Our chainsaw line needs a needle roller bearing to carry the clutch drum on the end of the crankshaft. It will be fitted to new saws and sold as a spare that owners change themselves.

1. Fit: it runs directly between a 10 h5 shaft and a 16 G6 drum bore. Both are ground and hardened to at least 670 HV, and both have 0.3 mm lead-ins. The side faces that locate it are 12 H12 apart.
2. Load: up to 1,000 N radial from the chain, with a static safety factor of at least 4. The drum can tilt within its running clearance, and this must not dent the tracks.
3. Duty: at idle the shaft turns at 2,800 rpm inside a standing drum. Once the clutch grips, shaft and drum turn together at up to 14,000 rpm.
4. Surroundings: -30 to +120 °C, with grease, oil, fuel and sawdust. There is no room for seals. The owner greases it at each service, and it should hold a store of that grease.
5. Handling: the owner takes it out, greases it and puts it back by hand as one piece. Nothing may fall out of it.
6. Mass: no more than 6 g, as the saw is held in the hands.
7. Volume: 500,000 a year.
8. Cost: this is a cheap wearing part, and cost matters a great deal.
9. Maker: a bearing maker with its own moulding shop. Its moulds can draw side slides along two axes only, at right angles, and nothing may be strained over an undercut to leave the tool. Small moulded sizes hold 0.06 mm each way.

**Design reasoning**

The tracks are given, so much of the bearing is settled before I draw anything. Between a 10 mm shaft and a 16 mm bore the rollers must be (16 - 10) / 2 = 3 mm thick, on a 13 mm pitch circle. What remains open is how many there are, how long they are, and what keeps them together in the owner's hand.

There are two load cases. At idle the rollers roll, but lightly loaded. Under chain pull, shaft and drum turn as one, so the rollers stand still and carry up to 1,000 N on the same lines of contact. Static load therefore governs.

**Eight rollers, and what ties them together**

The simplest bearing is a full ring of loose rollers. Thirteen fit on the pitch circle. At 0.54 g each they weigh 7 g, over the limit, and they scatter when the drum comes off. So there must be a cage.

The count has to suit the mould. Slides on two axes serve four equal quarters, so I want a multiple of four. Twelve rollers in 3.1 mm pockets would leave bars under 0.3 mm wide at the pitch circle. Eight leave about 2 mm, enough for a bar with lips and a grease groove.

The cage is 11.6 mm wide, which leaves at least 0.3 mm of end play between the saw's faces. Two 0.8 mm rims and 0.2 mm of play in the pocket leave 9.8 mm for the roller, a standard length.

With 9.0 mm of effective length, the static rating is 44 × (1 - 3/13) × 8 × 9.0 × 3 = 7,300 N. By the usual rule the most loaded roller takes 5/8 of the pull, or 625 N, though more at the widest clearance. Over its 6.8 mm straight part alone, the contact pressure on the shaft is √(625 × 113,000 / (π × 6.8 × 1.15)) = 1,700 MPa. Hardened bearing steel stands about 4,000 MPa before it dents noticeably.

The rollers are 100Cr6, hardened through to 60 to 65 HRC. At four million a year we make them ourselves: wire is cropped, squared up in a closed die, hardened, centreless ground, polished and oiled. The flat ends stay as headed. The grinding wheel is dressed to the whole track, including a relief over the last 1.5 mm at each end. With nominal rollers the drum has up to 0.023 mm of clearance, so it can tilt about 0.023 / 6.8 = 0.0034 rad. The relief reaches a slope of 0.02 rad before the 0.4 mm edge radius starts, so contact under tilt stays on the relief and off the edge. Rollers are sorted into 2 micron bands, one band to a bearing, so that they share the load.

**The cage material**

A solid steel cage of this shape, about 0.5 cm³, would weigh about 4 g and bring the bearing to over 8 g. It would also need its pockets cut and its lips formed afterwards. I choose glass-filled polyamide, PA6-GF30, moulded to size in one shot. It weighs 0.7 g, and its bars can spring to let the rollers in.

**Lips that hold a loose roller but stay clear of it in use**

Each pocket has two flat guide faces 3.1 mm apart, which keep the roller parallel to the shaft. Inward of them the walls close at 30° to a mouth of about 1.9 mm at the bore. Nothing has to pass there, so these inner lips can be generous.

On the outside, two small beads narrow the mouth to 2.88 mm. A roller pressed in from outside spreads the bars by 0.06 mm each and snaps home. I estimate a strain of about 0.8% in the cage, still to be tested. The beads are only 3 mm long and sit halfway along the bar, away from the stiff rims, so that the bar can give.

In use the lips should stay clear. A roller resting on a guide face has 0.10 mm of room before the inner lip and 0.13 mm before the outer one. The cage must therefore be centred more closely than that. I could centre it in the drum, but its outside is formed by four slides and is only as round as they close. The bore is formed on pins, so I let the shaft centre the cage. A 10.15 mm land gives 0.075 mm of float. The land is 5 mm long in the middle, and the bore opens at 0.5° beyond it so that the pins can leave. Outside, the cage is 15.2 mm and keeps about 0.3 mm off the drum, even when it tilts on the shaft.

Each bar has a V groove in its outside, 1.7 mm wide at the mouth and 0.8 mm deep. Together the grooves hold at least ½ × 1.7 × 0.8 × 10 × 8 = 54 mm³ of grease, next to the drum's track.

**Getting those pockets out of the mould**

A plain two-part mould could make a comb, with pockets open at one end. That needs a second ring, joined on across a 0.8 mm rim. Eight radial slides would be the direct way to closed pockets, but we have two axes, and the lips may not be strained.

So each pocket is shared. Its centreline lies 22.5° from a slide axis. The main slide forms the wall that faces it. That wall's outer lip rises at only 20°, so the slide clears it with 2.5° to spare. With the four main slides gone, eight smaller slides, the cheeks, leave the opposite walls sideways, taking the guide face and outer lip of each.

A cheek cannot reach the inner lip on its wall. A rib on the core pin forms that lip and leaves endwise through a notch in the lower rim. The rib's 0.5° draft takes up to 0.09 mm off the inner part of that wall. The notch narrows the rim from 2.5 to 0.93 mm, so its corner has a 0.6 mm radius, because the rim stretches there as a roller snaps in.

On the four diagonal bars, two main slides meet in the groove. Its flanks stand 46° from the bar's centreline, which gives each slide 1° of draft.

The gate sits in a 0.2 mm flat on the lower rim, at the foot of a bar, so a stub of that height stays inside the cage's outside diameter. Two recesses, 0.1 mm deep, in the upper end face take the cavity marks.

**Filling the cage**

No part is bought in. The moulded cage is trimmed at the gate and conditioned with moisture, so that it is tough when the bars spread. It goes on an indexing mandrel that supports the bars. A roller is pressed in, the mandrel turns 45°, and so on until all eight are home. A camera looks for missing rollers and cracked lips, and a shake proves that they stay. The bearing must then turn freely between a 10 h5 plug and a 16 G6 ring. Last, it is oiled and packed.

**Check against the brief**

1. Fit: met. The cage is 11.6 mm wide in a 12 mm space, and nominal rollers leave 0.006 to 0.023 mm of clearance between the tracks. A loose roller can hang 0.28 mm outward, which with the float makes a step of 0.36 mm. The saw's 0.3 mm lead-ins and the roller's 0.4 mm edge radius take it over that. If the roller rocks on its short outer lips I estimate 0.5 mm, so how easily it goes on by hand is to be tested.
2. Load: the safety factor of 4 is met with the drum square to the shaft, at 7.3, or 7.3 × 5/8 = 4.6 if the widest clearance leaves one roller to carry the whole pull. When the drum tilts, the end relief keeps the contact off the edges, but the load gathers toward one end, so the pressure there is to be worked out and freedom from dents tested.
3. Duty: to be tested. At idle the cage turns at 0.385 of shaft speed, so its land rubs at 0.615 × π × 0.010 × 2,800 / 60 = 0.9 m/s and depends on grease. At 14,000 rpm each roller pulls outward with 7.5 N, which the drum takes, not the lips. The rollers then stand still under a circling load, so the tracks are to be checked for fretting.
4. Surroundings: the grease store is there. Toughness at -30 °C and long life at 120 °C in grease and fuel are to be tested on the chosen grade. Nothing keeps sawdust out, so wear between services is to be tested with sawdust in the grease.
5. Handling: to be tested. The outer lips catch 0.12 mm, or 0.06 mm at the worst moulded size. I estimate 6 N to push a roller out.
6. Mass: met, at 4.3 g of rollers and 0.7 g of cage, 5.0 g in all against the 6 g allowed.
7. Volume: the processes suit it. Line capacity is to be proved.
8. Cost: not costed. The mould, with twelve slides, is the dear item. The cost of each bearing, with its share of the mould, must be worked out before release.
9. Maker's limits: met for slide axes and undercuts. The 0.06 mm tolerance is tight in two places. Side play in a pocket can fall from 0.10 to 0.04 mm. The land also touches only about 0.02 mm before the inner lips do, and less when the cage tilts, so in a cage at the edge of tolerance a lip may rub: a 10.21 mm bore floats 0.105 mm, against 0.10 mm of room. The inner lips must be set further inward before the mould is cut.

There are two more weak spots. The lower rim is thin at its notches; its strain there is still to be worked out, and the rim thickened if that is too high. The rollers stand only 0.075 mm proud of the bore, because the bore has to do the centring; the smallest moulded bore still leaves 0.045 mm.

design.py (build123d, millimetres) builds the pieces and their assembly, and ends with product, the parts list, where each made piece names the folder of its shop programs. Its other words: bodies: what moves as one, the first standing still; joints: a tree, each at 0 in the pose drawn; order: each copy with the way it comes from, and how far; show: about six seconds of the product at work; part_of: the larger machine; yearly: how many are made in a year; spec: the ratings, loads, sizes and flows of such a product.

FILE: design.py
"""Needle roller and cage assembly 10 x 16 x 12 for a chainsaw's clutch drum.

The rollers stand proud of the cage inside and outside, and carry the drum on the crankshaft
(calculated ratings about 8 kN dynamic and 7 kN static).
The cage spaces them, and keeps them while it is handled.
"""
from math import cos, radians, sin, tan

from build123d import *


# Raceways in the saw, to ISO 3030: shaft 10 h5, bore 16 G6, lead-ins of 0.3, side faces 12 H12 apart
SHAFT_D = 10
HOUSING_D = 16
PITCH_R = (HOUSING_D + SHAFT_D) / 4

# Rollers 3 x 9.8 to ISO 3096, with flat ends
ROLLERS = 8
ROLLER_D = (HOUSING_D - SHAFT_D) / 2
ROLLER_L = 9.8
ROLLER_EDGE_R = 0.4
RELIEF, RELIEF_L = 0.02, 1.5  # the track falls away toward each end, so that a tilted drum loads no edge
SPACING = 360 / ROLLERS
ROLLER_ANGLES = [SPACING * (i + 0.5) for i in range(ROLLERS)]

# Cage ring: the shaft centres it within 0.075 by a land in its bore, and it clears the drum
CAGE_D = 15.2
BORE_D = SHAFT_D + 0.15
WIDTH = 11.6
RIM_CHAMFER = 0.15
LAND_L = 5  # in the middle of the bore
DRAFT = 0.5  # in the bore beyond the land, and in the notches

# Pockets: a roller runs between two flat guide faces, clear of the lips until the cage is 0.1 off centre
POCKET_L = ROLLER_L + 0.2
POCKET_W = ROLLER_D + 0.1
CORNER_R = 0.2
INNER_LIP_AT, INNER_LIP_SLOPE = 0.5, 30  # its foot, inward of the roller's axis
OUTER_LIP_AT, OUTER_LIP_SLOPE = 0.7, 20  # its tip, which catches a loose roller after 0.28
MOUTH_W = ROLLER_D - 0.12  # between the outer lips, which a roller snaps through
LEAD_IN = 35  # from the tip back to the bar's straight edge
OUTER_LIP_L = 3  # they end short of the stiff rims, so that they can give

# A notch in the lower rim at each pocket passes the core's rib for the inner lip that no slide reaches
NOTCH_OUT, NOTCH_SIDE = 6.4, 2.4  # its corner: from the cage's axis, and from the middle of every second bar
NOTCH_R = 0.6  # in that corner, where the rim is narrowest and stretches as a roller snaps in

# Grease groove in each bar
GROOVE_W = 1.8
GROOVE_FLANK = 46  # opened out so that two slides can meet in it
GROOVE_R = 0.2

# Marking recesses in the upper rim
RECESS_ANGLES = (30, 150)
RECESS_W = 2.6
RECESS_D = 11.7
RECESS_DEPTH = 0.1

GATE_FLAT = 0.2  # on the lower rim at the rear, keeps the gate's stub off the drum


def polar(radius, angle, z=0):
    return (radius * cos(radians(angle)), radius * sin(radians(angle)), z)


def roller_section():
    """A quarter of the roller's section: x is the radius, y runs from its middle to one end."""
    r, end = ROLLER_D / 2, ROLLER_L / 2
    with BuildSketch() as section:
        with BuildLine():
            Polyline((r - RELIEF, end), (0, end), (0, 0), (r, 0), (r, end - RELIEF_L))
            TangentArc((r, end - RELIEF_L), (r - RELIEF, end), tangent=(0, 1))
        make_face()
        fillet(section.vertices().sort_by_distance((r, end))[0], ROLLER_EDGE_R)
    return section.sketch


def make_roller():
    quarter = roller_section()
    with BuildPart() as roller:
        with BuildSketch(Plane.XZ):
            add(quarter)
            mirror(about=Plane.XZ)
        revolve(axis=Axis.Z)
    return roller.part


def ring():
    """The cage before its pockets and grooves."""
    bore, outside, end = BORE_D / 2, CAGE_D / 2, WIDTH / 2
    flare = (end - LAND_L / 2) * tan(radians(DRAFT))
    with BuildPart() as blank:
        with BuildSketch(Plane.XZ):
            Polygon((bore, 0), (outside, 0), (outside, end), (bore + flare, end), (bore, LAND_L / 2), align=None)
            mirror(about=Plane.XZ)
        revolve(axis=Axis.Z)
        chamfer(blank.faces().filter_by(Plane.XY).edges(), RIM_CHAMFER)
    return blank.part


def pocket_section():
    """Guide faces and inner lips, about the roller's axis: +x is outward."""
    side, reach = POCKET_W / 2, ROLLER_D / 2 + 2 * CORNER_R
    with BuildSketch() as section:
        Polygon((-reach, 0), (reach, 0), (reach, side), (-INNER_LIP_AT, side),
                (-reach, side - (reach - INNER_LIP_AT) * tan(radians(INNER_LIP_SLOPE))), align=None)
        mirror(about=Plane.XZ)
    return section.sketch


def pocket():
    """The room for one roller."""
    section, side, lip = pocket_section(), POCKET_W / 2, (POCKET_W - MOUTH_W) / 2
    with BuildPart() as room:
        extrude(section, POCKET_L / 2, both=True)
        fillet(room.faces().filter_by(Plane.XY).edges(), CORNER_R)

        # Outer lips
        with BuildSketch():
            Polygon((OUTER_LIP_AT - lip / tan(radians(OUTER_LIP_SLOPE)), side), (OUTER_LIP_AT, side - lip),
                    (OUTER_LIP_AT + lip / tan(radians(LEAD_IN)), side), align=None)
            mirror(about=Plane.XZ)
        extrude(amount=OUTER_LIP_L / 2, both=True, mode=Mode.SUBTRACT)
    return room.part


def notch_bounds():
    """The cross that the eight notches lie in, from the lower end to the upper rim."""
    with BuildPart() as cross:
        with BuildSketch(Plane.XY.offset(POCKET_L / 2)):
            for angle in (0, 90):
                RectangleRounded(2 * NOTCH_OUT, 2 * NOTCH_SIDE, NOTCH_R, rotation=angle)
        extrude(amount=-(POCKET_L + WIDTH) / 2)
    return cross.part


def notches():
    """The pockets' section, carried on with draft through the lower rim."""
    section, bounds = pocket_section(), notch_bounds()
    with BuildPart() as room:
        with BuildSketch(Plane.XY.offset(POCKET_L / 2 - CORNER_R)):
            with PolarLocations(PITCH_R, ROLLERS, SPACING / 2):
                add(section)
        extrude(amount=-WIDTH, taper=-DRAFT)
        add(bounds, mode=Mode.INTERSECT)
    return room.part


def groove():
    """The room of one groove, from rim to rim, with the cage's outside at x = 0."""
    depth = GROOVE_W / 2 / tan(radians(GROOVE_FLANK))
    with BuildPart() as room:
        with BuildSketch():
            Polygon((-depth, 0), (depth, -GROOVE_W), (depth, GROOVE_W), align=None)
        extrude(amount=POCKET_L / 2, both=True)
        fillet(room.edges().group_by(Axis.X)[0] + room.edges().group_by(Axis.X)[1], GROOVE_R)
    return room.part


def make_cage():
    blank, one_pocket, all_notches, one_groove = ring(), pocket(), notches(), groove()
    with BuildPart() as cage:
        add(blank)

        # Pockets with their notches, and a groove in every bar
        with PolarLocations(PITCH_R, ROLLERS, SPACING / 2):
            add(one_pocket, mode=Mode.SUBTRACT)
        add(all_notches, mode=Mode.SUBTRACT)
        with PolarLocations(CAGE_D / 2, ROLLERS):
            add(one_groove, mode=Mode.SUBTRACT)

        # Recesses
        with BuildSketch(Plane.XY.offset(WIDTH / 2)):
            for angle in RECESS_ANGLES:
                Rectangle(RECESS_D, RECESS_W, rotation=angle, align=(Align.MIN, Align.CENTER))
            Circle(RECESS_D / 2, mode=Mode.INTERSECT)
        extrude(amount=-RECESS_DEPTH, mode=Mode.SUBTRACT)

        # Gate flat
        with BuildSketch(Plane.XY.offset(-POCKET_L / 2)):
            with Locations((0, CAGE_D / 2)):
                Rectangle(CAGE_D, 2 * GATE_FLAT)
        extrude(amount=-WIDTH, mode=Mode.SUBTRACT)
    return cage.part


if __name__ == "__main__":
    cage, roller = make_cage(), make_roller()
    assembly = Compound(children=[
        Location((0, 0, WIDTH / 2)) * cage,  # Cage-1
        *[Location(polar(PITCH_R, angle, WIDTH / 2)) * roller for angle in ROLLER_ANGLES],  # Roller
    ])

NUMBERED = dict(enumerate(ROLLER_ANGLES, 1))
ROLLER_SPIN = -360 * HOUSING_D / ROLLER_D  # in its pocket, while the cage goes once round the drum

product = {
    "name": "Needle roller and cage assembly 10 x 16 x 12",
    "yearly": 500000,
    "part_of": "chainsaw",
    "pieces": {
        "Cage": {"folder": "cage", "material": "PA6-GF30", "finish": "#24140a plastic"},
        "Roller": {"folder": "roller", "material": "bearing steel 100Cr6", "finish": "steel"},
    },
    "bodies": {"cage": ["Cage-1"], **{f"roller {n}": [f"Roller-{n}"] for n in NUMBERED}},
    "joints": [{"name": f"roller {n}", "type": "hinge", "on": "cage", "moves": f"roller {n}",
                "at": polar(PITCH_R, angle, WIDTH / 2), "axis": [0, 0, 1]} for n, angle in NUMBERED.items()],
    "order": [{"put": ["Cage-1"]},
              *[{"put": [f"Roller-{n}"], "from": polar(1, angle), "travel": 2 * ROLLER_D}
                for n, angle in NUMBERED.items()]],
    "show": [{"move": {f"roller {n}": ROLLER_SPIN for n in NUMBERED}, "seconds": 6, "steady": True}],
    "spec": {"size": [CAGE_D, CAGE_D, WIDTH], "grams": 5},
}
